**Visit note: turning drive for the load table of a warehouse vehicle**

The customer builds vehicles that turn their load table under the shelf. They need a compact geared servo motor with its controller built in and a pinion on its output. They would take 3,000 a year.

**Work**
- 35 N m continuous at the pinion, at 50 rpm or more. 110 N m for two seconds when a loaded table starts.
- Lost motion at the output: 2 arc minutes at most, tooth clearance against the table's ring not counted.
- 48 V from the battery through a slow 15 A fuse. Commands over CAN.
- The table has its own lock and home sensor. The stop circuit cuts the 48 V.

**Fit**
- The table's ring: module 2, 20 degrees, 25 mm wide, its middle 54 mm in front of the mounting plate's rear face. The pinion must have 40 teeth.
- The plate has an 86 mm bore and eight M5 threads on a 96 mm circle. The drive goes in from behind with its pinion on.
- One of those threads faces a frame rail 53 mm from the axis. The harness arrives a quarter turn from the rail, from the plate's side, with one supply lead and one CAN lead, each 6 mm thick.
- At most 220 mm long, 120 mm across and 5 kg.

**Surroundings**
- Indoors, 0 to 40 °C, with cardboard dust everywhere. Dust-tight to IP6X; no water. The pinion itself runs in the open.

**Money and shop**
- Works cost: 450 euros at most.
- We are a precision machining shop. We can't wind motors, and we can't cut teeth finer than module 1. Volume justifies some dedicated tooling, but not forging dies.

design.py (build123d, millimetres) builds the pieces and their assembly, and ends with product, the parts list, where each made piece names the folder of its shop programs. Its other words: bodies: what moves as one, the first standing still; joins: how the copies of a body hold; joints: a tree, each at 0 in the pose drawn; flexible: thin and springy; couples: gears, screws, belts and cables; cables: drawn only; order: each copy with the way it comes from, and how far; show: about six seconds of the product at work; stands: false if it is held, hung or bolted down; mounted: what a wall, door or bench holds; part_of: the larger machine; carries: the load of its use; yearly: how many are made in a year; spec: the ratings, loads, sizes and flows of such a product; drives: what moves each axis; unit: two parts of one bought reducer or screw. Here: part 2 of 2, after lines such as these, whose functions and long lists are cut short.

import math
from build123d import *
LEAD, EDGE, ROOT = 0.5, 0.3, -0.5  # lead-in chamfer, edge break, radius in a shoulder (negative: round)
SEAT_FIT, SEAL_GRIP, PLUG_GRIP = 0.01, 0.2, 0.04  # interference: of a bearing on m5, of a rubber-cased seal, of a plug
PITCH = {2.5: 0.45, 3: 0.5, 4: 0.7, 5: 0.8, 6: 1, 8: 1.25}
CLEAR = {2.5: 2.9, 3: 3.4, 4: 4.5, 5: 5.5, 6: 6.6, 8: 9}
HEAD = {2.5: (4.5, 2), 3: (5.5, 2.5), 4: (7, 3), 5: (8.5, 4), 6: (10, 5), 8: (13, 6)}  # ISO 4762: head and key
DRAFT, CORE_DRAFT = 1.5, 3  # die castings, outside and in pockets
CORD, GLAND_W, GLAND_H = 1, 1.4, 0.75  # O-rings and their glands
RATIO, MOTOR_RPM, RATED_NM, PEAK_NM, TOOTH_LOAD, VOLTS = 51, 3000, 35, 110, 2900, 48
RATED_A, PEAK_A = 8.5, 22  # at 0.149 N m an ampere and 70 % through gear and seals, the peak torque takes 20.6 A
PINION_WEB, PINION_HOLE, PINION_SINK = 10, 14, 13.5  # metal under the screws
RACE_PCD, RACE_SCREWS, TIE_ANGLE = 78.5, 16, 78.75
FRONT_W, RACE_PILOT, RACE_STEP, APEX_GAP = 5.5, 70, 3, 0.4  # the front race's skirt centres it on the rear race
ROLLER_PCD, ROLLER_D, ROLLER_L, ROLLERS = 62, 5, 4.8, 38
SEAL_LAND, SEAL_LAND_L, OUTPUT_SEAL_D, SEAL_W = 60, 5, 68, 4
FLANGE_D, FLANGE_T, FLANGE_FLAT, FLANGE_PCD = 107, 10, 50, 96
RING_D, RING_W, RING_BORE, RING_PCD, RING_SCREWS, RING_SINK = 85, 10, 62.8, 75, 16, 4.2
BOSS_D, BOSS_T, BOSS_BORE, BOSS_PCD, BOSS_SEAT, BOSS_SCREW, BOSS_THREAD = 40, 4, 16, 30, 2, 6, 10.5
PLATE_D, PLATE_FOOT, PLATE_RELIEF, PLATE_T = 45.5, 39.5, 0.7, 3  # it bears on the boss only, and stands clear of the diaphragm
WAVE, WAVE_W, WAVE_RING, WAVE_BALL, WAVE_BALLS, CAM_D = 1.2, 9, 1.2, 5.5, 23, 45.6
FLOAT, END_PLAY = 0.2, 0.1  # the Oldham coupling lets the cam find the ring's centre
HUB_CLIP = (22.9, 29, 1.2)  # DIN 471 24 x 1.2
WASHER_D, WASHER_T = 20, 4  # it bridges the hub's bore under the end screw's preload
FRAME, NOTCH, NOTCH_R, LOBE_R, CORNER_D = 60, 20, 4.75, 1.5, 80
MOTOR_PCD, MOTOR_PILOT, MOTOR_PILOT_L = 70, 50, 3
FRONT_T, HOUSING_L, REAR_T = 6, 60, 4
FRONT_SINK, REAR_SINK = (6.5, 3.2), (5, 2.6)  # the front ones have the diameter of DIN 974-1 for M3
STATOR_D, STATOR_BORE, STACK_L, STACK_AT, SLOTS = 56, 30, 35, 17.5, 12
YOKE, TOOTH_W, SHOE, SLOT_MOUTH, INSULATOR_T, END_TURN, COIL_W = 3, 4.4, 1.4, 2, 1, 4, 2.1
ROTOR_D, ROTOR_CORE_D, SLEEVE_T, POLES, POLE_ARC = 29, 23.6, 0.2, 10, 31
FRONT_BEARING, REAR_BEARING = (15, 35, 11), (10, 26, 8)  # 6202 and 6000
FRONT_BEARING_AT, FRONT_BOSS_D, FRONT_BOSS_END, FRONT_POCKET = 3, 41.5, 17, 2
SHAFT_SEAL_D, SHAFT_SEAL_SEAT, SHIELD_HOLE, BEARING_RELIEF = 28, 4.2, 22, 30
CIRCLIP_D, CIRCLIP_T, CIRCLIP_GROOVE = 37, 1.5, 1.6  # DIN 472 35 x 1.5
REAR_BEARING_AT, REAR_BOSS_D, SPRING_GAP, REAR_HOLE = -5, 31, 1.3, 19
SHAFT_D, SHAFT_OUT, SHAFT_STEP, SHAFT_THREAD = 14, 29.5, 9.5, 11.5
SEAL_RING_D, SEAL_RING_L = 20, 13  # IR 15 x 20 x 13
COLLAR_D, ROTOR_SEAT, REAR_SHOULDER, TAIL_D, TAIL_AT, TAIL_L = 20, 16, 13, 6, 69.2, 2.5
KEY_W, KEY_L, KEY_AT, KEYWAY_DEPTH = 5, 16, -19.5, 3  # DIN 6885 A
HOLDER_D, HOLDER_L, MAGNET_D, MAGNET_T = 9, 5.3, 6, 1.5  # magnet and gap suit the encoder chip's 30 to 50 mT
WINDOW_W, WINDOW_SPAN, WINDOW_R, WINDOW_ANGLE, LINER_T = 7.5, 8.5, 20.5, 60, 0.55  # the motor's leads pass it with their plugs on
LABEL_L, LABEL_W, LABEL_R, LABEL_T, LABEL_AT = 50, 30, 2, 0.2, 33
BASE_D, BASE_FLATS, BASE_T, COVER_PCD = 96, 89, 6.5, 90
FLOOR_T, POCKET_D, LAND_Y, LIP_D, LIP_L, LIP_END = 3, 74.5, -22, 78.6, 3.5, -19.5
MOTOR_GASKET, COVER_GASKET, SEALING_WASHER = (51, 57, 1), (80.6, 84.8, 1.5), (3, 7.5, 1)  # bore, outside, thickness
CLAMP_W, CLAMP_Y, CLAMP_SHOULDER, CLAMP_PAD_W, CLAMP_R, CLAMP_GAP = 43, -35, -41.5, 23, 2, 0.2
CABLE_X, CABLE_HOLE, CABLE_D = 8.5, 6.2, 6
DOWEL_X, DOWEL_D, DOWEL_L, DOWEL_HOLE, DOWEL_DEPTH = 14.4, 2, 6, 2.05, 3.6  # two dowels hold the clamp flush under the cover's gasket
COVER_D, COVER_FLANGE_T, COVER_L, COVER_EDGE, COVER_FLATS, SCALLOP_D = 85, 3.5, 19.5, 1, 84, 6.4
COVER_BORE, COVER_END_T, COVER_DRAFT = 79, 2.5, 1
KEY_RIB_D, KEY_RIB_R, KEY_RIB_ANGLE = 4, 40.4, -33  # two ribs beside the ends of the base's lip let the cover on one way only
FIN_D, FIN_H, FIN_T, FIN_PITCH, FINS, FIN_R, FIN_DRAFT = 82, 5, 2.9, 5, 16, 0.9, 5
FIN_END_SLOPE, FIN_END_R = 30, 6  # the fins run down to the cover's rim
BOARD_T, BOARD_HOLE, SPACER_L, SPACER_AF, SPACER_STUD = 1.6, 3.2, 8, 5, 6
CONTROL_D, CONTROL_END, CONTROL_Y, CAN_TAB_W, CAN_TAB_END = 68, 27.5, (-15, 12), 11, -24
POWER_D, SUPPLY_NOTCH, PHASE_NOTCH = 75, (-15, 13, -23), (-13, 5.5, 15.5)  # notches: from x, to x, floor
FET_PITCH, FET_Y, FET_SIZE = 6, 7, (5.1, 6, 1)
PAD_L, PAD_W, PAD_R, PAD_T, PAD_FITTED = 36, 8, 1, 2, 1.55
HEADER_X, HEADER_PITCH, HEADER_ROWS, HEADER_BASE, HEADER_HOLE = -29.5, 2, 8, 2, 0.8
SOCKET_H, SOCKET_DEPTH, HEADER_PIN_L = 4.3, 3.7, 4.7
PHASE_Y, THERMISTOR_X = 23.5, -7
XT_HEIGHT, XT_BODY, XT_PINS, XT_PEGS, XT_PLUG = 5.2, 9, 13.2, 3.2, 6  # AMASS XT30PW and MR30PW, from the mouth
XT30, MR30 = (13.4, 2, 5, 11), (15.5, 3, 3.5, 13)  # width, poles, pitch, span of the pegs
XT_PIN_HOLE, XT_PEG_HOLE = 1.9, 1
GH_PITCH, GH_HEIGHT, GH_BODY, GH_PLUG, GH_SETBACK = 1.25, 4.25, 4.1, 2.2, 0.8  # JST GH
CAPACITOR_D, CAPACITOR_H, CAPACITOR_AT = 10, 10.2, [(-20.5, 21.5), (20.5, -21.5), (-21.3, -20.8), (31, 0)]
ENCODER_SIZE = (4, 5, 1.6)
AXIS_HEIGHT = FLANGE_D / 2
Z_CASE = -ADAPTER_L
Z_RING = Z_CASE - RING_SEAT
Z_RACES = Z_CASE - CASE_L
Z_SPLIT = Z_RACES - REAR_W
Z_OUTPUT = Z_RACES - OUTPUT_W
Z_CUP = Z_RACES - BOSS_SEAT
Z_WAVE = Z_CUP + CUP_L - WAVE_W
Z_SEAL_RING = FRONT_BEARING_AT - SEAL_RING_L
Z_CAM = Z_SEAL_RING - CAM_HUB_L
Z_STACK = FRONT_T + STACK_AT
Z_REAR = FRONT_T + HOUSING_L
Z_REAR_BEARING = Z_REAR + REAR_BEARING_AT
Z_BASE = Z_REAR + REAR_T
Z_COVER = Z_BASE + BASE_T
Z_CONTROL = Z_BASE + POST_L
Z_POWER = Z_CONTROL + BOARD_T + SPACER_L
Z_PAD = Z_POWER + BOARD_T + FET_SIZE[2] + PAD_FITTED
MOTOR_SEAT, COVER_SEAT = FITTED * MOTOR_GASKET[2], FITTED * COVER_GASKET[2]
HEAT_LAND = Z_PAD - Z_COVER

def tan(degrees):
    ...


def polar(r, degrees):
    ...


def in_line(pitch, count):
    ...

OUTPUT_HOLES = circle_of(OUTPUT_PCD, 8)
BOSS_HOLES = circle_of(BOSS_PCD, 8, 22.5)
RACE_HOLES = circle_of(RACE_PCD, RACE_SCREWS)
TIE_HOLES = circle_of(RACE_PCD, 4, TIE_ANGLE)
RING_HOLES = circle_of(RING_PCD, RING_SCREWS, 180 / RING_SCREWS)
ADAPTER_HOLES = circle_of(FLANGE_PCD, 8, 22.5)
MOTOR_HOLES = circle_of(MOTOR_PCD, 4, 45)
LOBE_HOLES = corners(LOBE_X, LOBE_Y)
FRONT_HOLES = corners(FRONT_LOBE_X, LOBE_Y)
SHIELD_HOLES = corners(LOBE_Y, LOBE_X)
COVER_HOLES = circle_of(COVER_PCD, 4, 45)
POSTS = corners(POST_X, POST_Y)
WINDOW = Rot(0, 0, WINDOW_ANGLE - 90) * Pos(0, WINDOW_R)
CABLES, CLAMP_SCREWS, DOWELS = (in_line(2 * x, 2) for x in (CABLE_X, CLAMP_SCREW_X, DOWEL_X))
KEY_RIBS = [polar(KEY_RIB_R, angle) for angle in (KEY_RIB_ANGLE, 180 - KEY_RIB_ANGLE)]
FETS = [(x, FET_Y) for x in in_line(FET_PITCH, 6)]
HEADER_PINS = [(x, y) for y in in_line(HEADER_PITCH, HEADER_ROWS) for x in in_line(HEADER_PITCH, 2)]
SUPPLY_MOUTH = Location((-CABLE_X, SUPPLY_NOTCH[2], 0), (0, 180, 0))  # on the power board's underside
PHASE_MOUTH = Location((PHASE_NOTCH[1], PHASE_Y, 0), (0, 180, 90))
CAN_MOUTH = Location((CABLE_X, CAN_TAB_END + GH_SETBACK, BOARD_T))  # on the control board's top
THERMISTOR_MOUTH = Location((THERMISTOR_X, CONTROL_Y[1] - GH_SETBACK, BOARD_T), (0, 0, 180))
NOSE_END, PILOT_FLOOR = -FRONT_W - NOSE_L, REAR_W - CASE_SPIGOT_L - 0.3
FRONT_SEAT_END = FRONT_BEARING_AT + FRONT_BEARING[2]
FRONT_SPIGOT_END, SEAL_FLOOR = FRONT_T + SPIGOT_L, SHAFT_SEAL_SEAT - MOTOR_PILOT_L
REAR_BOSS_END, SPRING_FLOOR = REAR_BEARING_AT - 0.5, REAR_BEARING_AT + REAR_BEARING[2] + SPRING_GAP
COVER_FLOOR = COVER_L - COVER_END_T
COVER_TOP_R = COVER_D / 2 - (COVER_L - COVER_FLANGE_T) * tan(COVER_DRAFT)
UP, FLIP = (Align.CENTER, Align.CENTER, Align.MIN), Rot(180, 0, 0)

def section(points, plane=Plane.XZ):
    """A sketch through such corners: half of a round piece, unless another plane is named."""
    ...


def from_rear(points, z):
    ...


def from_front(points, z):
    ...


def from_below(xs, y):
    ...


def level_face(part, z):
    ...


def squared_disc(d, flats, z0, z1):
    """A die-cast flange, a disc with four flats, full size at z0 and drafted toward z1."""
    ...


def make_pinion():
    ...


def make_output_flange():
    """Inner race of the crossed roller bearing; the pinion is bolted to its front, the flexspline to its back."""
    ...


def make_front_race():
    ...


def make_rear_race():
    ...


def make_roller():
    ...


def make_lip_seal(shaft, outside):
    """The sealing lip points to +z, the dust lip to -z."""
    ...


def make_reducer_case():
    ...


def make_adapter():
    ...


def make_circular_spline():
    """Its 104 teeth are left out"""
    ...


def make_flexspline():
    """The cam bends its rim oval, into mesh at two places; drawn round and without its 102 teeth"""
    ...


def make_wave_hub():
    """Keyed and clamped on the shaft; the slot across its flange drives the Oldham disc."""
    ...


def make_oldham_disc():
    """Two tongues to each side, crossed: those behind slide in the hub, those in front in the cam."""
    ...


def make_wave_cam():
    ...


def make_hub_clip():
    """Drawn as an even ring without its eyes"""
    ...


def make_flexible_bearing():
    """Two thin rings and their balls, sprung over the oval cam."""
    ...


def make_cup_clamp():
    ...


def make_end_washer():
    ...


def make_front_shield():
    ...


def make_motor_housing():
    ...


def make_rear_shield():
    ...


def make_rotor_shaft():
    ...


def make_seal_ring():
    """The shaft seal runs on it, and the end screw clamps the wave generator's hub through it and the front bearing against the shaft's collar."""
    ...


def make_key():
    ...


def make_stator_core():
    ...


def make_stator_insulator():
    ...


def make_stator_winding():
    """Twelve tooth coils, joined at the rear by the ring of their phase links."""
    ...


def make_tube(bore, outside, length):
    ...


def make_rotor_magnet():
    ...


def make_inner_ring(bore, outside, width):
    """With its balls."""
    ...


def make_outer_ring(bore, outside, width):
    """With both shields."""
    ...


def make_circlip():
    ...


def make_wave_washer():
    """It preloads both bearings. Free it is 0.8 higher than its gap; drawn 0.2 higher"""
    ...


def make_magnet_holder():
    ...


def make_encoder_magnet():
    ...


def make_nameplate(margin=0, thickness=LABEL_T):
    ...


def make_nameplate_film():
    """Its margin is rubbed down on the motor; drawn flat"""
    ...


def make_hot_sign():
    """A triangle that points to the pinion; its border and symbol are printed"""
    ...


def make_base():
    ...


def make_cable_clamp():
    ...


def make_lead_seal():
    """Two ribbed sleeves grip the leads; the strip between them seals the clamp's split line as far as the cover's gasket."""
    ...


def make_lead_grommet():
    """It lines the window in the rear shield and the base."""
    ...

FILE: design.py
def cover_body(face=0, land=HEAT_LAND):
    """Flange, wall, fins, key ribs, and the land that cools the transistors; the casting has stock on the face and the land."""
    flange = squared_disc(BASE_D, BASE_FLATS, face, COVER_FLANGE_T)
    foot, lean = COVER_FLANGE_T - 1, FIN_H * tan(FIN_END_SLOPE)
    rise = COVER_L - foot
    with BuildPart() as wall:
        revolve(section([(0, foot), (COVER_D / 2 + 1, foot), (COVER_D / 2 + 1, COVER_FLANGE_T), (COVER_D / 2, COVER_FLANGE_T, ROOT),
                         (COVER_TOP_R, COVER_L, -COVER_EDGE), (0, COVER_L)]), Axis.Z)
        with BuildSketch(Plane.XY.offset(foot)):
            Rectangle(COVER_FLATS, BASE_D)
        extrude(amount=rise, taper=COVER_DRAFT, mode=Mode.INTERSECT)
        with Locations(*from_rear(COVER_HOLES, foot)):
            Cone(SCALLOP_D / 2, SCALLOP_D / 2 + rise * tan(COVER_DRAFT), rise, align=UP, mode=Mode.SUBTRACT)
    with BuildPart() as fins:
        with BuildSketch(Plane.XZ) as comb:
            with Locations(*[(x, COVER_L) for x in in_line(FIN_PITCH, FINS)]):
                Trapezoid(FIN_T, FIN_H, 90 - FIN_DRAFT, align=(Align.CENTER, Align.MIN))
            with Locations((0, COVER_L)):
                Rectangle(COVER_D, 1, align=(Align.CENTER, Align.MAX))
            fillet(comb.vertices().filter_by(lambda v: v.Y > COVER_L - 0.5 and abs(v.X) < FIN_D / 2), FIN_R)
        extrude(amount=FIN_D, both=True)
        revolve(section([(0, COVER_L), (FIN_D / 2, COVER_L), (FIN_D / 2 - lean, COVER_L + FIN_H + 0.2, -FIN_END_R), (0, COVER_L + FIN_H + 0.2)]), Axis.Z, mode=Mode.INTERSECT)
    with BuildPart() as room:
        revolve(section([(0, face), (COVER_BORE / 2 - face * tan(DRAFT), face), (COVER_BORE / 2 - COVER_FLOOR * tan(DRAFT), COVER_FLOOR, -1.5), (0, COVER_FLOOR)]), Axis.Z)
        with Locations(*from_rear(KEY_RIBS, face)):
            Cone(KEY_RIB_D / 2 + face * tan(DRAFT), KEY_RIB_D / 2 + COVER_L * tan(DRAFT), COVER_L - face, align=UP, mode=Mode.SUBTRACT)
    with BuildPart() as cover:
        add([flange, wall.part, fins.part])
        add(room.part, mode=Mode.SUBTRACT)
        with BuildSketch(Plane.XY.offset(COVER_FLOOR)):
            with Locations((0, FET_Y)):
                RectangleRounded(PAD_L + 1.5, PAD_W + 1.5, 1.5)
        extrude(amount=land - COVER_FLOOR, taper=3 * CORE_DRAFT)
        fillet(level_face(cover, COVER_FLOOR).inner_wires()[0].edges(), -ROOT)
    return cover.part


def make_cover():
    body = cover_body()
    with BuildPart() as cover:
        add(body)
        Cylinder(COVER_GASKET[1] / 2 + 0.2, COVER_SEAT, align=UP, mode=Mode.SUBTRACT)
        with Locations(*COVER_HOLES):
            Hole(CLEAR[3] / 2, COVER_L)
    return cover.part


def make_motor_gasket():
    return make_tube(*MOTOR_GASKET)


def make_cover_gasket():
    return make_tube(*COVER_GASKET)


def make_thermal_pad():
    with BuildPart() as pad:
        with BuildSketch():
            RectangleRounded(PAD_L, PAD_W, PAD_R)
        extrude(amount=PAD_T)
    return pad.part


# ---- Boards and what stands on them
def xt_holes(width, poles, pitch, span):
    """Pins and pegs of a right-angle socket whose mouth lies at the origin and faces -y."""
    return [(x, XT_PINS, XT_PIN_HOLE) for x in in_line(pitch, poles)] + [(x, XT_PEGS, XT_PEG_HOLE) for x in in_line(span, 2)]


def control_outline():
    with BuildSketch() as outline:
        Circle(CONTROL_D / 2)
        with Locations((CONTROL_END, CONTROL_Y[0])):
            Rectangle(CONTROL_D, CONTROL_Y[1] - CONTROL_Y[0], align=(Align.MAX, Align.MIN), mode=Mode.INTERSECT)
        with Locations(CAPACITOR_AT[-1]):  # this one reaches down past the board
            Circle(CAPACITOR_D / 2 + 0.8, mode=Mode.SUBTRACT)
        with Locations((CABLE_X, CAN_TAB_END)):  # brings the CAN plug out from under the power board
            Rectangle(CAN_TAB_W, -CAN_TAB_END, align=(Align.CENTER, Align.MIN))
        fillet(outline.vertices().filter_by(lambda v: v.Y < 0 and abs(v.X - CABLE_X) < CAN_TAB_W), 1)
    return outline.sketch


def power_outline():
    with BuildSketch() as outline:
        Circle(POWER_D / 2)
        for x0, x1, floor in (SUPPLY_NOTCH, PHASE_NOTCH):
            with Locations(((x0 + x1) / 2, floor + math.copysign(POWER_D / 4, floor))):
                RectangleRounded(x1 - x0, POWER_D / 2, 1, mode=Mode.SUBTRACT)
    return outline.sketch


def make_board(outline, sockets=()):
    with BuildPart() as board:
        extrude(outline, BOARD_T)
        with Locations(*POSTS):
            Hole(BOARD_HOLE / 2)
        with Locations(*[(HEADER_X + x, y) for x, y in HEADER_PINS]):
            Hole(HEADER_HOLE / 2)
        for mouth, kind in sockets:
            for x, y, d in xt_holes(*kind):
                with Locations(mouth * Pos(x, y)):
                    Hole(d / 2)
    return board.part


def make_control_board():
    return make_board(control_outline())


def make_power_board():
    return make_board(power_outline(), [(SUPPLY_MOUTH, XT30), (PHASE_MOUTH, MR30)])


def make_spacer():
    with BuildPart() as spacer:
        with BuildSketch():
            RegularPolygon(SPACER_AF / 2, 6, major_radius=False)
        extrude(amount=SPACER_L)
        with Locations((0, 0, -SPACER_STUD)):
            Cylinder(3 / 2, SPACER_STUD, align=UP)
        with Locations((0, 0, SPACER_L)):
            Hole(3 / 2, SPACER_STUD)
    return spacer.part


def make_chip(size):
    with BuildPart() as chip:
        Box(*size, align=UP)
        chamfer(chip.edges().group_by(Axis.Z)[-1], 0.15)
    return chip.part


def make_capacitor():
    with BuildPart() as capacitor:
        Box(CAPACITOR_D + 0.3, CAPACITOR_D + 0.3, 1.5, align=UP)
        Cylinder(CAPACITOR_D / 2, CAPACITOR_H, align=UP)
        fillet(capacitor.edges().group_by(Axis.Z)[-1], 0.6)
    return capacitor.part


def make_header(height, mating):
    """One half of the board-to-board connector: pins that stand `mating` long, or sockets as deep if it is negative."""
    with BuildPart() as header:
        Box(2 * HEADER_PITCH, HEADER_ROWS * HEADER_PITCH, height, align=UP)
        with Locations(*from_front(HEADER_PINS, 0)):
            Cylinder(HEADER_HOLE / 2 - 0.05, BOARD_T + 0.8, align=UP)
        with Locations(*from_rear(HEADER_PINS, height + min(mating, 0))):
            Cylinder(0.3, abs(mating), align=UP, mode=Mode.ADD if mating > 0 else Mode.SUBTRACT)
    return header.part


def xt_key(poles, pitch, more=0):
    """The mating outline of an XT30 or MR30; two cut corners key it."""
    with BuildSketch(Plane.XZ) as key:
        with Locations((0, XT_HEIGHT / 2)):
            Rectangle((poles - 1) * pitch + 4 + more, XT_HEIGHT - 1.2 + more)
        chamfer(key.vertices().group_by(Axis.X)[0], 1.2)
    return key.sketch


def make_xt_socket(width, poles, pitch, span):
    with BuildPart() as socket:
        Box(width, XT_BODY, XT_HEIGHT, align=(Align.CENTER, Align.MIN, Align.MIN))
        extrude(xt_key(poles, pitch), -XT_PLUG, mode=Mode.SUBTRACT)
        for x, y, d in xt_holes(width, poles, pitch, span):
            with Locations((x, y, -BOARD_T - 0.8)):
                Cylinder(d / 2 - 0.05, BOARD_T + 0.8 + XT_HEIGHT / 2, align=UP)
            if y > XT_BODY:
                with Locations((x, XT_BODY, XT_HEIGHT / 2)):
                    Box(d, y + d / 2 - XT_BODY, d, align=(Align.CENTER, Align.MIN, Align.CENTER))
    return socket.part


def make_xt_plug(width, poles, pitch, span):
    with BuildPart() as plug:
        Box((poles - 1) * pitch + XT_HEIGHT, XT_PLUG, XT_HEIGHT, align=(Align.CENTER, Align.MAX, Align.MIN))
        chamfer(plug.edges().filter_by(Axis.Y), 0.6)
        extrude(xt_key(poles, pitch, PLUG_GRIP), 0.2 - XT_PLUG)
    return plug.part


def make_gh_socket(poles):
    with BuildPart() as socket:
        Box((poles - 1) * GH_PITCH + 4.5, GH_BODY, GH_HEIGHT, align=(Align.CENTER, Align.MIN, Align.MIN))
        with Locations((0, 0, GH_HEIGHT / 2)):
            Box((poles - 1) * GH_PITCH + 2.5, 2 * (GH_BODY - 0.8), GH_HEIGHT - 1.6, mode=Mode.SUBTRACT)
    return socket.part


def make_gh_plug(poles):
    with BuildPart() as plug:
        with Locations((0, -GH_PLUG, GH_HEIGHT / 2)):
            Box((poles - 1) * GH_PITCH + 2.5 + PLUG_GRIP, GH_PLUG + GH_BODY - 1, GH_HEIGHT - 1.6 + PLUG_GRIP, align=(Align.CENTER, Align.MIN, Align.CENTER))
            Box((poles - 1) * GH_PITCH + 3.5, GH_PLUG, GH_HEIGHT - 0.6, align=(Align.CENTER, Align.MIN, Align.CENTER))
    return plug.part


# ---- Standard parts
def make_cap_screw(size, length):
    head, key = HEAD[size]
    with BuildPart() as screw:
        revolve(section([(0, -length), (size / 2, -length, 0.1 * size), (size / 2, 0), (head / 2, 0), (head / 2, size, 0.1 * size), (0, size)]), Axis.Z)
        with BuildSketch(Plane.XY.offset(size)):
            RegularPolygon(key / 2, 6, major_radius=False)
        extrude(amount=-0.55 * size, mode=Mode.SUBTRACT)
    return screw.part


def make_o_ring(bore):
    with BuildPart() as ring:
        Torus((bore + CORD) / 2, CORD / 2)
    return ring.part


def make_dowel():
    with BuildPart() as dowel:
        Cylinder(DOWEL_D / 2, DOWEL_L, align=UP)
        chamfer(dowel.edges().filter_by(GeomType.CIRCLE), 0.1 * DOWEL_D)
    return dowel.part


UNIT = Plane((0, 0, AXIS_HEIGHT), x_dir=(0, 0, 1), z_dir=(1, 0, 0)).location
ROLLER_ANGLES = [360 * k / ROLLERS for k in range(ROLLERS)]


def at(z, x=0, y=0):
    return UNIT * Pos(x, y, z)


def point(x, y, z):
    return [z, -y, x + AXIS_HEIGHT]


def way(x, y, z):
    return [z, -y, x]


if __name__ == "__main__":
    m2_5x8, m3x6, m3x10, m3x12, m3x14, m3x20 = (make_cap_screw(*s) for s in ((2.5, 8), (3, 6), (3, 10), (3, 12), (3, 14), (3, 20)))
    m4x12, m5x14, m5x20, m5x25, m6x16, m8x20 = (make_cap_screw(*s) for s in ((4, 12), (5, 14), (5, 20), (5, 25), (6, 16), (8, 20)))
    roller, rotor_magnet, insulator, dowel, race_o_ring = make_roller(), make_rotor_magnet(), make_stator_insulator(), make_dowel(), make_o_ring(RACE_PILOT)
    spacer, fet, capacitor, sealing_washer, hot_sign = make_spacer(), make_chip(FET_SIZE), make_capacitor(), make_tube(*SEALING_WASHER), make_hot_sign()
    assembly = Compound(children=[
        at(Z_CASE) * make_reducer_case(),  # Reducer case-1
        at(Z_OUTPUT) * make_pinion(),  # Pinion-1
        *[at(Z_OUTPUT - PINION_WEB, *p) * FLIP * m8x20 for p in OUTPUT_HOLES],  # Pinion screw
        at(Z_OUTPUT) * make_output_flange(),  # Output flange-1
        *[at(Z_SPLIT) * Rot(0, 0, a) * Pos(ROLLER_PCD / 2, 0) * Rot(0, 45 * (-1) ** k, 0) * roller for k, a in enumerate(ROLLER_ANGLES)],  # Roller
        at(Z_SPLIT) * make_front_race(),  # Front race-1
        at(Z_SPLIT) * make_rear_race(),  # Rear race-1
        *[at(Z_SPLIT - FRONT_W, *p) * FLIP * m3x14 for p in TIE_HOLES],  # Race tie screw
        *[at(Z_SPLIT - FRONT_W, *p) * FLIP * m3x20 for p in RACE_HOLES],  # Race screw
        at(Z_SPLIT + NOSE_END + 0.2) * make_lip_seal(SEAL_LAND, OUTPUT_SEAL_D + SEAL_GRIP),  # Output seal-1
        *[at(z - GLAND_H / 2) * race_o_ring for z in (Z_SPLIT + RACE_STEP, Z_RACES)],  # Race O-ring
        at(Z_CUP) * make_flexspline(),  # Flexspline-1
        at(Z_CUP + BOSS_T) * make_cup_clamp(),  # Cup clamp-1
        *[at(Z_CUP + BOSS_T + PLATE_T, *p) * m6x16 for p in BOSS_HOLES],  # Cup screw
        at(Z_RING) * make_circular_spline(),  # Circular spline-1
        *[at(Z_RING + RING_W - RING_SINK, *p) * m4x12 for p in RING_HOLES],  # Spline screw
        at(Z_CAM) * make_wave_hub(),  # Wave generator hub-1
        at(Z_WAVE + WAVE_W + END_PLAY) * make_oldham_disc(),  # Oldham disc-1
        at(Z_WAVE) * make_wave_cam(),  # Wave generator cam-1
        at(Z_WAVE - END_PLAY - HUB_CLIP[2]) * make_hub_clip(),  # Hub clip-1
        at(Z_WAVE) * make_flexible_bearing(),  # Wave generator bearing-1
        at(KEY_AT, 0, SHAFT_D / 2 - KEYWAY_DEPTH) * make_key(),  # Key-1
        at(Z_CAM - WASHER_T) * make_end_washer(),  # End washer-1
        at(Z_CAM - WASHER_T) * FLIP * m5x20,  # End screw-1
        at(Z_CASE + GLAND_H / 2) * make_o_ring(RING_D),  # Adapter O-ring-1
        at(0) * make_adapter(),  # Adapter-1
        *[at(0, *p) * m5x25 for p in ADAPTER_HOLES],  # Adapter screw
        at(-GLAND_H / 2) * make_o_ring(MOTOR_PILOT),  # Motor O-ring-1
        at(0) * make_front_shield(),  # Front shield-1
        *[at(FRONT_T, *p) * m5x14 for p in MOTOR_HOLES],  # Motor screw
        *[at(FRONT_SINK[1], *p) * FLIP * m3x10 for p in FRONT_HOLES],  # Front shield screw
        at(SEAL_FLOOR) * FLIP * make_lip_seal(SEAL_RING_D, SHAFT_SEAL_D + SEAL_GRIP),  # Shaft seal-1
        at(Z_SEAL_RING) * make_seal_ring(),  # Seal ring-1
        at(FRONT_BEARING_AT) * make_outer_ring(*FRONT_BEARING),  # Front bearing outer ring-1
        at(FRONT_BEARING_AT) * make_inner_ring(*FRONT_BEARING),  # Front bearing inner ring-1
        at(FRONT_SEAT_END + (CIRCLIP_GROOVE - CIRCLIP_T) / 2) * make_circlip(),  # Circlip-1
        at(0) * make_rotor_shaft(),  # Rotor shaft-1
        at(Z_STACK) * make_tube(ROTOR_SEAT, ROTOR_CORE_D, STACK_L),  # Rotor core-1
        *[at(Z_STACK) * Rot(0, 0, 360 * k / POLES) * rotor_magnet for k in range(POLES)],  # Rotor magnet
        at(Z_STACK) * make_tube(ROTOR_D - 2 * SLEEVE_T, ROTOR_D, STACK_L),  # Rotor sleeve-1
        at(FRONT_T) * make_motor_housing(),  # Motor housing-1
        at(Z_STACK) * make_stator_core(),  # Stator core-1
        *[at(z) * insulator for z in (Z_STACK - INSULATOR_T, Z_STACK + STACK_L)],  # Stator insulator
        at(Z_STACK) * make_stator_winding(),  # Stator winding-1
        at(LABEL_AT, 0, FRAME / 2) * Rot(-90, 0, 90) * make_nameplate(),  # Nameplate-1
        at(LABEL_AT, 0, FRAME / 2 + LABEL_T) * Rot(-90, 0, 90) * make_nameplate_film(),  # Nameplate film-1
        *[at(LABEL_AT) * Rot(0, 0, a) * Pos(FRAME / 2, 0) * Rot(0, 90, 0) * hot_sign for a in (0, 180)],  # Hot surface sign
        at(Z_REAR_BEARING) * make_outer_ring(*REAR_BEARING),  # Rear bearing outer ring-1
        at(Z_REAR_BEARING) * make_inner_ring(*REAR_BEARING),  # Rear bearing inner ring-1
        at(Z_REAR + SPRING_FLOOR - SPRING_GAP - 0.1) * make_wave_washer(),  # Wave washer-1
        at(Z_REAR) * make_rear_shield(),  # Rear shield-1
        *[at(Z_BASE - REAR_SINK[1], *p) * m2_5x8 for p in SHIELD_HOLES],  # Rear shield screw
        at(TAIL_AT) * make_magnet_holder(),  # Magnet holder-1
        at(TAIL_AT + HOLDER_L - MAGNET_T) * make_encoder_magnet(),  # Encoder magnet-1
        at(Z_BASE + MOTOR_SEAT - MOTOR_GASKET[2]) * make_motor_gasket(),  # Motor gasket-1
        at(Z_BASE) * make_base(),  # Base-1
        *[at(Z_BASE + FLOOR_T, *p) * sealing_washer for p in LOBE_HOLES],  # Sealing washer
        *[at(Z_BASE + FLOOR_T + SEALING_WASHER[2], *p) * m3x14 for p in LOBE_HOLES],  # Base screw
        at(Z_REAR) * make_lead_grommet(),  # Lead grommet-1
        at(Z_CONTROL) * make_control_board(),  # Control board-1
        at(Z_CONTROL) * FLIP * make_chip(ENCODER_SIZE),  # Encoder chip-1
        at(Z_CONTROL + BOARD_T, HEADER_X) * make_header(SOCKET_H, -SOCKET_DEPTH),  # Board socket-1
        at(Z_CONTROL) * CAN_MOUTH * make_gh_socket(3),  # CAN socket-1
        at(Z_CONTROL) * CAN_MOUTH * make_gh_plug(3),  # CAN plug-1
        at(Z_CONTROL) * THERMISTOR_MOUTH * make_gh_socket(2),  # Thermistor socket-1
        at(Z_CONTROL) * THERMISTOR_MOUTH * make_gh_plug(2),  # Thermistor plug-1
        *[at(Z_CONTROL + BOARD_T, *p) * spacer for p in POSTS],  # Spacer
        at(Z_POWER) * make_power_board(),  # Power board-1
        at(Z_POWER, HEADER_X) * FLIP * make_header(HEADER_BASE, HEADER_PIN_L),  # Board header-1
        *[at(Z_POWER + BOARD_T, *p) * fet for p in FETS],  # MOSFET
        *[at(Z_POWER, *p) * FLIP * capacitor for p in CAPACITOR_AT],  # Bus capacitor
        at(Z_POWER) * SUPPLY_MOUTH * make_xt_socket(*XT30),  # Supply socket-1
        at(Z_POWER) * SUPPLY_MOUTH * make_xt_plug(*XT30),  # Supply plug-1
        at(Z_POWER) * PHASE_MOUTH * make_xt_socket(*MR30),  # Phase socket-1
        at(Z_POWER) * PHASE_MOUTH * make_xt_plug(*MR30),  # Phase plug-1
        *[at(Z_POWER + BOARD_T, *p) * m3x6 for p in POSTS],  # Board screw
        at(Z_BASE, 0, CLAMP_Y) * make_lead_seal(),  # Lead seal-1
        *[at(Z_BASE) * place * dowel for place in from_below(DOWELS, CLAMP_Y + DOWEL_L / 2)],  # Clamp dowel
        at(Z_BASE, 0, CLAMP_Y) * make_cable_clamp(),  # Cable clamp-1
        *[at(Z_BASE) * place * m3x12 for place in from_below(CLAMP_SCREWS, CLAMP_SHOULDER)],  # Clamp screw
        at(Z_COVER + COVER_SEAT - COVER_GASKET[2]) * make_cover_gasket(),  # Cover gasket-1
        at(Z_PAD - PAD_T, 0, FET_Y) * make_thermal_pad(),  # Thermal pad-1
        at(Z_COVER) * make_cover(),  # Cover-1
        *[at(Z_COVER + COVER_FLANGE_T, *p) * m3x10 for p in COVER_HOLES],  # Cover screw
    ])


def copies(name, count):
    return [f"{name}-{k + 1}" for k in range(count)]


def put(names, direction, travel):
    return {"put": [names] if isinstance(names, str) else names, "from": direction, "travel": travel}


def lead(d, finish, *route):
    return {"d": d, "finish": finish, "through": [["frame", point(*p), way(*w)] for p, w in route]}


def phase_lead(colour, across, pole):
    """From the winding through the window, then in a loop under its plug that gives it the slack to be plugged in."""
    x, y, _ = (WINDOW * Pos(across, -0.5)).position
    bend, tail, pin = 3 * PHASE_LEAD + 0.1, PHASE_NOTCH[1] - XT_PLUG, PHASE_Y + pole
    low = Z_BASE + FLOOR_T + bend - 1
    aside = math.sqrt((2 * bend) ** 2 - (Z_XT - low) ** 2)
    return lead(PHASE_LEAD, colour, ((x, y, Z_WINDING_END), TO_REAR), ((x, y, low - bend), TO_REAR), ((x, y + bend, low), (0, 1, 0)), ((tail, pin + aside, low), (-1, 0, 0)),
                ((tail - bend, pin + aside / 2, (low + Z_XT) / 2), (0, -aside / (2 * bend), (Z_XT - low) / (2 * bend))), ((tail, pin, Z_XT), (1, 0, 0)))


def thermistor_lead(across, pole):
    x, y, _ = (WINDOW * Pos(-WINDOW_SPAN / 2 - 1, across)).position
    pin, tail = THERMISTOR_X + pole, THERMISTOR_MOUTH.position.Y + GH_PLUG
    return lead(SENSOR_LEAD, "white plastic", ((x, y, Z_WINDING_END), TO_REAR), ((x, y, Z_BASE + FLOOR_T), TO_REAR), ((x - 5, y, Z_CONTROL), (-1, 0, 0)),
                ((pin, tail + 1, Z_GH), (0, -1, 0)), ((pin, tail, Z_GH), (0, -1, 0)))


FRONT, REAR, LEAD_SIDE = way(0, 0, -1), way(0, 0, 1), way(0, -1, 0)
B6202, B6000 = "deep groove ball bearing 6202-2Z, 15 x 35 x 11", "deep groove ball bearing 6000-2Z, 10 x 26 x 8"
GEAR_SET = "strain wave reducer component set, size 25, 51:1, with Oldham coupling"
STATOR = f"frameless servo motor stator 56 x 35, 12 slots, 48 V 400 W {RATED_A} A, {PEAK_A} A peak, with thermistor"
ROTOR = "frameless servo motor rotor 29 x 35, 10 poles, 1.27 N m at 3000 rpm, 3.2 N m peak"
STATOR_PARTS = ["Stator core-1", *copies("Stator insulator", 2), "Stator winding-1"]
ROTOR_PARTS = ["Rotor core-1", *copies("Rotor magnet", POLES), "Rotor sleeve-1"]
WAVE_PARTS = ["Wave generator hub-1", "Oldham disc-1", "Wave generator cam-1", "Hub clip-1", "Wave generator bearing-1"]
Z_WINDING_END, Z_XT, Z_GH = Z_STACK + STACK_L + INSULATOR_T + END_TURN, Z_POWER - XT_HEIGHT / 2, Z_CONTROL + BOARD_T + GH_HEIGHT / 2
TO_REAR = (0, 0, 1)
SUPPLY_CORE, PHASE_LEAD, CAN_CORE, SENSOR_LEAD = 2.3, 1.8, 1, 0.7  # over thin-wall insulation

product = {
    "name": "TTBOT rotary drive module with pinion",
    "yearly": 3000,
    "pieces": {
        "Pinion": {"folder": "pinion", "material": "alloy steel 42CrMo4", "finish": "blackened steel"},
        "Output flange": {"folder": "output_flange", "material": "bearing steel 100Cr6", "finish": "blackened steel"},
        "Front race": {"folder": "front_race", "material": "bearing steel 100Cr6", "finish": "blackened steel"},
        "Rear race": {"folder": "rear_race", "material": "bearing steel 100Cr6", "finish": "blackened steel"},
        "Reducer case": {"folder": "reducer_case", "material": "steel C45", "finish": "blackened steel"},
        "Cup clamp": {"folder": "cup_clamp", "material": "steel C45", "finish": "blackened steel"},
        "End washer": {"folder": "end_washer", "material": "steel C45", "finish": "blackened steel"},
        "Adapter": {"folder": "adapter", "material": "aluminium 6061-T6", "finish": "black anodised"},
        "Front shield": {"folder": "front_shield", "material": "aluminium A380", "finish": "black paint"},
        "Motor housing": {"folder": "motor_housing", "material": "aluminium 6063-T6", "finish": "black paint"},
        "Rear shield": {"folder": "rear_shield", "material": "aluminium A380", "finish": "black paint"},
        "Rotor shaft": {"folder": "rotor_shaft", "material": "steel C45", "finish": "steel"},
        "Magnet holder": {"folder": "magnet_holder", "material": "brass C360", "finish": "brass"},
        "Base": {"folder": "base", "material": "aluminium A380", "finish": "aluminium"},
        "Cable clamp": {"folder": "cable_clamp", "material": "aluminium 6061-T6", "finish": "aluminium"},
        "Cover": {"folder": "cover", "material": "aluminium A380", "finish": "aluminium"},
        "Control board": {"folder": "control_board", "material": "FR4", "finish": "green plastic"},

        "Power board": {"folder": "power_board", "material": "FR4", "finish": "green plastic"},
        "Motor gasket": {"folder": "motor_gasket", "material": "rubber NBR", "finish": "black rubber"},  # both gaskets are self-adhesive on one side
        "Cover gasket": {"folder": "cover_gasket", "material": "rubber NBR", "finish": "black rubber"},
        "Lead seal": {"folder": "lead_seal", "material": "rubber NBR", "finish": "black rubber"},
        "Thermal pad": {"folder": "thermal_pad", "material": "silicone", "finish": "#7f9fc0 plastic"},  # a soft, ceramic-filled, tacky grade
        "Nameplate": {"folder": "nameplate", "material": "PET", "finish": "white plastic"},
        "Nameplate film": {"folder": "nameplate_film", "material": "PET", "finish": "clear"},
        "Circular spline": {"bought": GEAR_SET, "material": "ductile iron", "finish": "steel", "grams": 165},
        "Flexspline": {"bought": GEAR_SET, "material": "steel", "finish": "steel", "grams": 58},
        "Wave generator hub": {"bought": GEAR_SET, "material": "steel", "finish": "steel", "grams": 49},
        "Oldham disc": {"bought": GEAR_SET, "material": "steel", "finish": "blackened steel", "grams": 7},
        "Wave generator cam": {"bought": GEAR_SET, "material": "steel", "finish": "steel", "grams": 65},
        "Hub clip": {"bought": GEAR_SET, "material": "spring steel", "finish": "blackened steel", "grams": 2},
        "Wave generator bearing": {"bought": GEAR_SET, "material": "steel", "finish": "chrome", "grams": 45},
        "Stator core": {"bought": STATOR, "material": "steel", "finish": "dark grey paint", "grams": 305},
        "Stator insulator": {"bought": STATOR, "material": "PA6", "finish": "white plastic", "grams": 2},
        "Stator winding": {"bought": STATOR, "material": "copper", "finish": "copper", "grams": 150},
        "Rotor core": {"bought": ROTOR, "material": "steel", "finish": "steel", "grams": 64},
        "Rotor magnet": {"bought": ROTOR, "material": "NdFeB", "finish": "nickel", "grams": 4.6},
        "Rotor sleeve": {"bought": ROTOR, "material": "stainless steel 304", "finish": "stainless steel", "grams": 5},
        "Roller": {"bought": "bearing roller 5 x 4.8, 100Cr6, hardened and ground, graded in steps of 0.002", "material": "bearing steel 100Cr6", "finish": "chrome", "grams": 0.73},
        "Front bearing outer ring": {"bought": B6202, "material": "bearing steel 100Cr6", "finish": "steel", "grams": 24},
        "Front bearing inner ring": {"bought": B6202, "material": "bearing steel 100Cr6", "finish": "chrome", "grams": 21},
        "Rear bearing outer ring": {"bought": B6000, "material": "bearing steel 100Cr6", "finish": "steel", "grams": 10},
        "Rear bearing inner ring": {"bought": B6000, "material": "bearing steel 100Cr6", "finish": "chrome", "grams": 9},
        "Circlip": {"bought": "circlip DIN 472 35 x 1.5", "material": "spring steel", "finish": "blackened steel", "grams": 3.5, "flexible": True},
        "Wave washer": {"bought": "wave spring washer 25.7 x 21.3 x 0.3, 2.1 high when free", "material": "spring steel", "finish": "steel", "grams": 0.3, "flexible": True},
        "Key": {"bought": "parallel key DIN 6885 A 5 x 5 x 16", "material": "steel C45", "finish": "steel", "grams": 2.9},
        "Output seal": {"bought": "shaft seal 60 x 68 x 4 NBR, with dust lip", "material": "rubber NBR", "finish": "black rubber", "grams": 6},
        "Shaft seal": {"bought": "shaft seal 20 x 28 x 4 NBR, with dust lip", "material": "rubber NBR", "finish": "black rubber", "grams": 3},
        "Seal ring": {"bought": "hardened and ground sleeve IR 15 x 20 x 13", "material": "bearing steel 100Cr6", "finish": "chrome", "grams": 13.5},
        "Sealing washer": {"bought": "self-centring bonded sealing washer M3, 7.5 x 1", "material": "steel", "finish": "zinc steel", "grams": 0.2},  # its rubber lip keeps it on the screw
        "Race O-ring": {"bought": "ORING 70x1"},
        "Adapter O-ring": {"bought": "ORING 85x1"},
        "Motor O-ring": {"bought": "ORING 50x1"},
        "Lead grommet": {"bought": "oval sleeve grommet for a slot of 7.5 x 16", "material": "silicone", "finish": "black rubber", "grams": 0.2},
        "Hot surface sign": {"bought": "hot-surface sign ISO 7010 W017, triangle of 25 mm, self-adhesive, for 120 C", "material": "PET", "finish": "yellow plastic", "grams": 0.07},
        "Clamp dowel": {"bought": "ISO2338 2x6"},
        "Encoder magnet": {"bought": "MAGNET 6x1.5"},  # NdFeB N35H, magnetised across its diameter
        "Encoder chip": {"bought": "magnetic angle encoder TLE5012B, 15 bit absolute, 3.3 V", "material": "epoxy", "finish": "black plastic", "grams": 0.1},
        "MOSFET": {"bought": "MOSFET BSC040N10NS5 100 V 100 A", "material": "epoxy", "finish": "black plastic", "grams": 0.1},
        "Bus capacitor": {"bought": "hybrid polymer capacitor 47 uF 80 V, 1.7 A ripple, 10 x 10.2", "material": "aluminium", "finish": "aluminium", "grams": 1.3},
        "Board socket": {"bought": "socket strip 2 x 8, 2 mm", "material": "PA6", "finish": "black plastic", "grams": 0.7},
        "Board header": {"bought": "pin header 2 x 8, 2 mm", "material": "PA6", "finish": "black plastic", "grams": 0.5},
        "Supply socket": {"bought": "socket XT30PW-M, 15 A, 30 A peak", "material": "PA6", "finish": "yellow plastic", "grams": 1.6},
        "Supply plug": {"bought": "plug XT30U-F, 15 A, 30 A peak", "material": "PA6", "finish": "yellow plastic", "grams": 1},
        "Phase socket": {"bought": "socket MR30PW-M, 15 A, 30 A peak", "material": "PA6", "finish": "yellow plastic", "grams": 2.1},
        "Phase plug": {"bought": "plug MR30-FB, 15 A, 30 A peak", "material": "PA6", "finish": "yellow plastic", "grams": 1.4},
        "CAN socket": {"bought": "socket JST SM03B-GHS-TB", "material": "PA6", "finish": "white plastic", "grams": 0.2},
        "CAN plug": {"bought": "plug JST GHR-03V-S", "material": "PA6", "finish": "white plastic", "grams": 0.1},
        "Thermistor socket": {"bought": "socket JST SM02B-GHS-TB", "material": "PA6", "finish": "white plastic", "grams": 0.2},
        "Thermistor plug": {"bought": "plug JST GHR-02V-S", "material": "PA6", "finish": "white plastic", "grams": 0.1},
        "Spacer": {"bought": "hexagon spacer M3 x 8, male and female", "material": "brass", "finish": "brass", "grams": 1.5,
                   "threads": [{"male": True, "d": 3, "pitch": PITCH[3], "from": [0, 0, 0], "to": [0, 0, -SPACER_STUD]},
                               {"male": False, "d": 3, "pitch": PITCH[3], "from": [0, 0, SPACER_L], "to": [0, 0, SPACER_L - SPACER_STUD]}]},
        # Screws are set with medium threadlocker; those of the pinion, the bearing and the gear set are of class 12.9.
        "Pinion screw": {"bought": "ISO4762 M8x20", "finish": "blackened steel"},
        "Race tie screw": {"bought": "ISO4762 M3x14", "finish": "blackened steel"},
        "Race screw": {"bought": "ISO4762 M3x20", "finish": "blackened steel"},
        "Cup screw": {"bought": "ISO4762 M6x16", "finish": "blackened steel"},
        "Spline screw": {"bought": "ISO4762 M4x12", "finish": "blackened steel"},
        "End screw": {"bought": "ISO4762 M5x20", "finish": "blackened steel"},
        "Adapter screw": {"bought": "ISO4762 M5x25", "finish": "blackened steel"},
        "Motor screw": {"bought": "ISO4762 M5x14", "finish": "blackened steel"},
        "Front shield screw": {"bought": "ISO4762 M3x10"},
        "Rear shield screw": {"bought": "ISO4762 M2.5x8"},
        "Base screw": {"bought": "ISO4762 M3x14"},
        "Board screw": {"bought": "ISO4762 M3x6"},
        "Clamp screw": {"bought": "ISO4762 M3x12"},
        "Cover screw": {"bought": "ISO4762 M3x10", "finish": "blackened steel"},
    },
    "bodies": {
        "frame": ["Reducer case-1"],
        "output": ["Pinion-1", *copies("Pinion screw", 8), "Output flange-1", "Flexspline-1", "Cup clamp-1", *copies("Cup screw", 8)],
        "rotor": ["Rotor shaft-1", *ROTOR_PARTS, "Front bearing inner ring-1", "Rear bearing inner ring-1", "Seal ring-1", "Key-1", *WAVE_PARTS,
                  "End washer-1", "End screw-1", "Magnet holder-1", "Encoder magnet-1"],
    },
    "joins": [
        ["Stator core-1", "Motor housing-1", "glue"],  # heat-curing epoxy, cured at 120 C: the housing shrinks onto the stator, and still grips it when hot
        ["Rotor core-1", "Rotor shaft-1", "glue"],
        ["Front bearing inner ring-1", "Rotor shaft-1", "press"],
        ["Rear bearing inner ring-1", "Rotor shaft-1", "press"],
        ["Seal ring-1", "Rotor shaft-1", "press"],  # its bore is ground to 0.008, and the end screw clamps it as well
        ["Output seal-1", "Front race-1", "press"],
        ["Shaft seal-1", "Front shield-1", "press"],
        ["Lead grommet-1", "Base-1", "press"],
        ["Magnet holder-1", "Rotor shaft-1", "glue"],
        ["Encoder magnet-1", "Magnet holder-1", "glue"],
        ["Nameplate-1", "Motor housing-1", "glue"],
        ["Nameplate film-1", "Nameplate-1", "glue"],
        *[[name, "Motor housing-1", "glue"] for name in copies("Hot surface sign", 2)],
        ["Thermal pad-1", "Cover-1", "glue"],
        ["Cover gasket-1", "Cover-1", "glue"],
        ["Motor gasket-1", "Base-1", "glue"],
        *[[name, "Base-1", "press"] for name in copies("Clamp dowel", 2)],
        *[[name, "Control board-1", "solder"] for name in ("Encoder chip-1", "Board socket-1", "CAN socket-1", "Thermistor socket-1")],
        *[[name, "Power board-1", "solder"] for name in ("Board header-1", "Supply socket-1", "Phase socket-1", *copies("MOSFET", 6), *copies("Bus capacitor", 4))],
        *[[f"{name} plug-1", f"{name} socket-1", "press"] for name in ("Supply", "Phase", "CAN", "Thermistor")],
    ],
    "joints": [
        {"name": "output", "type": "hinge", "on": "frame", "moves": "output", "at": point(0, 0, Z_SPLIT), "axis": REAR},
        {"name": "rotor", "type": "hinge", "on": "frame", "moves": "rotor", "at": point(0, 0, Z_STACK), "axis": REAR},
    ],
    "couples": [{"follows": "rotor", "drive": "output", "ratio": -RATIO, "between": ["Wave generator bearing-1", "Flexspline-1"], "unit": True}],
    "drives": [{"joint": "output", "by": ["Stator core-1", "Rotor core-1"], "rated": RATED_NM, "peak": PEAK_NM, "speed": round(6 * MOTOR_RPM / RATIO), "brake": False}],
    # Rails: 48 V from the vehicle's battery and its slow 15 A fuse, 10 A at rated power and 25 A for the two seconds of a peak, on two cores of 1.5 mm2
    #   to the power board, which makes 12 V 0.3 A for its gate drivers and 3.3 V 0.2 A for its current amplifiers and, through the header, the control board.
    # Motor: three phase leads of 1 mm2, 8.5 A rated and 22 A peak, from the bridge of six MOSFETs. Winding thermistor: two leads to the control board's ADC.
    # Encoder: the chip on the control board, over the shaft's magnet; the table is homed on a sensor of its own, over CAN.
    # Commands: a CAN pair and its fused ground to the control board, where a TVS array guards the pair at its socket.
    # There is no brake and no stop button: the vehicle's stop circuit opens its 48 V contactor. If the motor still turns, the power board's chopper
    #   holds the bus at 61 V, and the controller shorts the phases, so that the winding takes the rest of the energy.
    # The supply and CAN leads run on into the vehicle's harness; they are drawn only as far as the base's face
    "cables": [
        *[phase_lead(*args) for args in zip(("yellow plastic", "blue plastic", "green plastic"), in_line(2.5, 3), in_line(MR30[2], 3))],
        *[thermistor_lead(across, pole) for across, pole in zip(in_line(1, 2), in_line(-GH_PITCH, 2))],
        *[lead(CABLE_D, "black rubber", ((x, CLAMP_Y, Z_BASE), TO_REAR), ((x, CLAMP_Y, Z_COVER + 1), TO_REAR)) for x in CABLES],
        *[lead(SUPPLY_CORE, colour, ((dx - CABLE_X, CLAMP_Y, Z_COVER + 1), TO_REAR), ((pole - CABLE_X, SUPPLY_NOTCH[2] - XT_PLUG, Z_XT), (0, 1, 0)))
          for colour, dx, pole in zip(("red plastic", "black plastic"), in_line(SUPPLY_CORE, 2), in_line(XT30[2], 2))],
        *[lead(CAN_CORE, colour, ((CABLE_X + dx, CLAMP_Y, Z_COVER + 1), TO_REAR), ((CABLE_X + dx, CLAMP_Y + 5, Z_GH), (0, 1, 0)), ((CABLE_X + dx, CAN_MOUTH.position.Y - GH_PLUG, Z_GH), (0, 1, 0)))
          for colour, dx in zip(("yellow plastic", "green plastic", "black plastic"), in_line(GH_PITCH, 3))],
    ],
    # The rollers and the gear set are greased for life before the reducer is closed.
    # The stator comes with its two plugs on, and the supply and CAN leads with their plugs and the lead seal.
    "order": [
        {"group": "shaft", "steps": [
            {"put": ["Rotor shaft-1"]},
            put(ROTOR_PARTS, REAR, 55),
            put(["Rear bearing inner ring-1", "Rear bearing outer ring-1"], REAR, 20)]},
        {"group": "front end", "steps": [
            {"put": ["Front shield-1"]},
            put(["Front bearing inner ring-1", "Front bearing outer ring-1"], REAR, 20),
            put("Circlip-1", REAR, 10),
            put("@shaft", REAR, 55),
            put("Seal ring-1", FRONT, 40),
            put("Shaft seal-1", FRONT, 40)]},
        {"group": "reducer", "steps": [
            {"put": ["Output flange-1"]},
            put("Rear race-1", REAR, 15),
            *[put(name, way(*polar(math.sqrt(0.5), a), -math.sqrt(0.5)), 15) for name, a in zip(copies("Roller", ROLLERS), ROLLER_ANGLES)],
            put("Race O-ring-1", FRONT, 15),
            put("Front race-1", FRONT, 20),
            put(copies("Race tie screw", 4), FRONT, 20),
            put("Output seal-1", FRONT, 10),
            put("Race O-ring-2", REAR, 10),
            put("Reducer case-1", REAR, 15),
            put(copies("Race screw", RACE_SCREWS), FRONT, 25),
            put("Flexspline-1", REAR, 40),
            put("Cup clamp-1", REAR, 40),
            put(copies("Cup screw", 8), REAR, 40),
            put("Circular spline-1", REAR, 20),
            put(copies("Spline screw", RING_SCREWS), REAR, 20),
            put("Adapter O-ring-1", REAR, 10)]},
        {"group": "control", "steps": [
            {"put": ["Control board-1"]},
            put("Encoder chip-1", FRONT, 10),
            put(["Board socket-1", "CAN socket-1", "Thermistor socket-1"], REAR, 10)]},
        {"group": "power", "steps": [
            {"put": ["Power board-1"]},
            put(copies("MOSFET", 6), REAR, 10),
            put(["Board header-1", "Supply socket-1", "Phase socket-1", *copies("Bus capacitor", 4)], FRONT, 10)]},
        {"group": "base", "steps": [
            {"put": ["Base-1"]},
            put("Motor gasket-1", FRONT, 10),
            put(copies("Clamp dowel", 2), LEAD_SIDE, 15)]},
        *[{"group": screw.lower(), "steps": [{"put": [screw]}, put(washer, FRONT, 20)]} for screw, washer in zip(copies("Base screw", 4), copies("Sealing washer", 4))],
        {"group": "cover", "steps": [
            {"put": ["Cover-1"]},
            put(["Thermal pad-1", "Cover gasket-1"], FRONT, 25)]},
        {"put": ["Motor housing-1"]},
        put(STATOR_PARTS, REAR, 55),
        put("Rear shield-1", REAR, 20),
        put(copies("Rear shield screw", 4), REAR, 15),
        put("Wave washer-1", FRONT, 70),
        put("@front end", FRONT, 75),
        put(copies("Front shield screw", 4), FRONT, 20),
        put("Motor O-ring-1", FRONT, 35),
        put("Adapter-1", FRONT, 35),
        put(copies("Motor screw", 4), REAR, 80),
        put("Key-1", way(0, 1, 0), 5),
        put(WAVE_PARTS, FRONT, 25),
        put("End washer-1", FRONT, 10),
        put("End screw-1", FRONT, 25),
        put("@reducer", FRONT, 35),
        put(copies("Adapter screw", 8), REAR, 30),
        put("Pinion-1", FRONT, 15),
        put(copies("Pinion screw", 8), FRONT, 45),
        put("Magnet holder-1", REAR, 10),
        put("Encoder magnet-1", REAR, 10),
        put("@base", REAR, 15),
        *[put(f"@{screw.lower()}", REAR, 25) for screw in copies("Base screw", 4)],
        put("Lead grommet-1", REAR, 15),
        put("@control", REAR, 15),
        put(copies("Spacer", 4), REAR, 15),
        put("Thermistor plug-1", way(0, 1, 0), 5),
        put("@power", REAR, 20),
        put(copies("Board screw", 4), REAR, 12),
        {"put": ["Phase plug-1"], "path": [way(-6.5, 0, 0), way(0, 0, 15)]},
        put(["Supply plug-1", "CAN plug-1", "Lead seal-1"], LEAD_SIDE, 20),
        put("Cable clamp-1", LEAD_SIDE, 15),
        put(copies("Clamp screw", 2), LEAD_SIDE, 20),
        put("@cover", REAR, 25),
        put(copies("Cover screw", 4), REAR, 30),
        put("Nameplate-1", way(0, 1, 0), 10),
        put("Nameplate film-1", way(0, 1, 0), 10),
        put("Hot surface sign-1", way(1, 0, 0), 10),
        put("Hot surface sign-2", way(-1, 0, 0), 10),
    ],
    "show": [{"move": {"output": 180}, "seconds": 2}, {"move": {"output": -90}, "seconds": 2}, {"move": {"output": 360}, "seconds": 2.5}],
    "carries": [{"on": ["Pinion-1"], "newtons": TOOTH_LOAD}],
    "stands": False,
    "mounted": ["Reducer case-1"],
    "part_of": "load table of a warehouse vehicle",
    "spec": {"grams": 4200, "size": [198, FLANGE_D, None], "volts": VOLTS, "watts": 400, "ip": 60,
             "loads": [{"joint": "output", "newton_metres": PEAK_NM}], "mates": [["Reducer case-1", f"PCD {FLANGE_PCD}"]]},
}
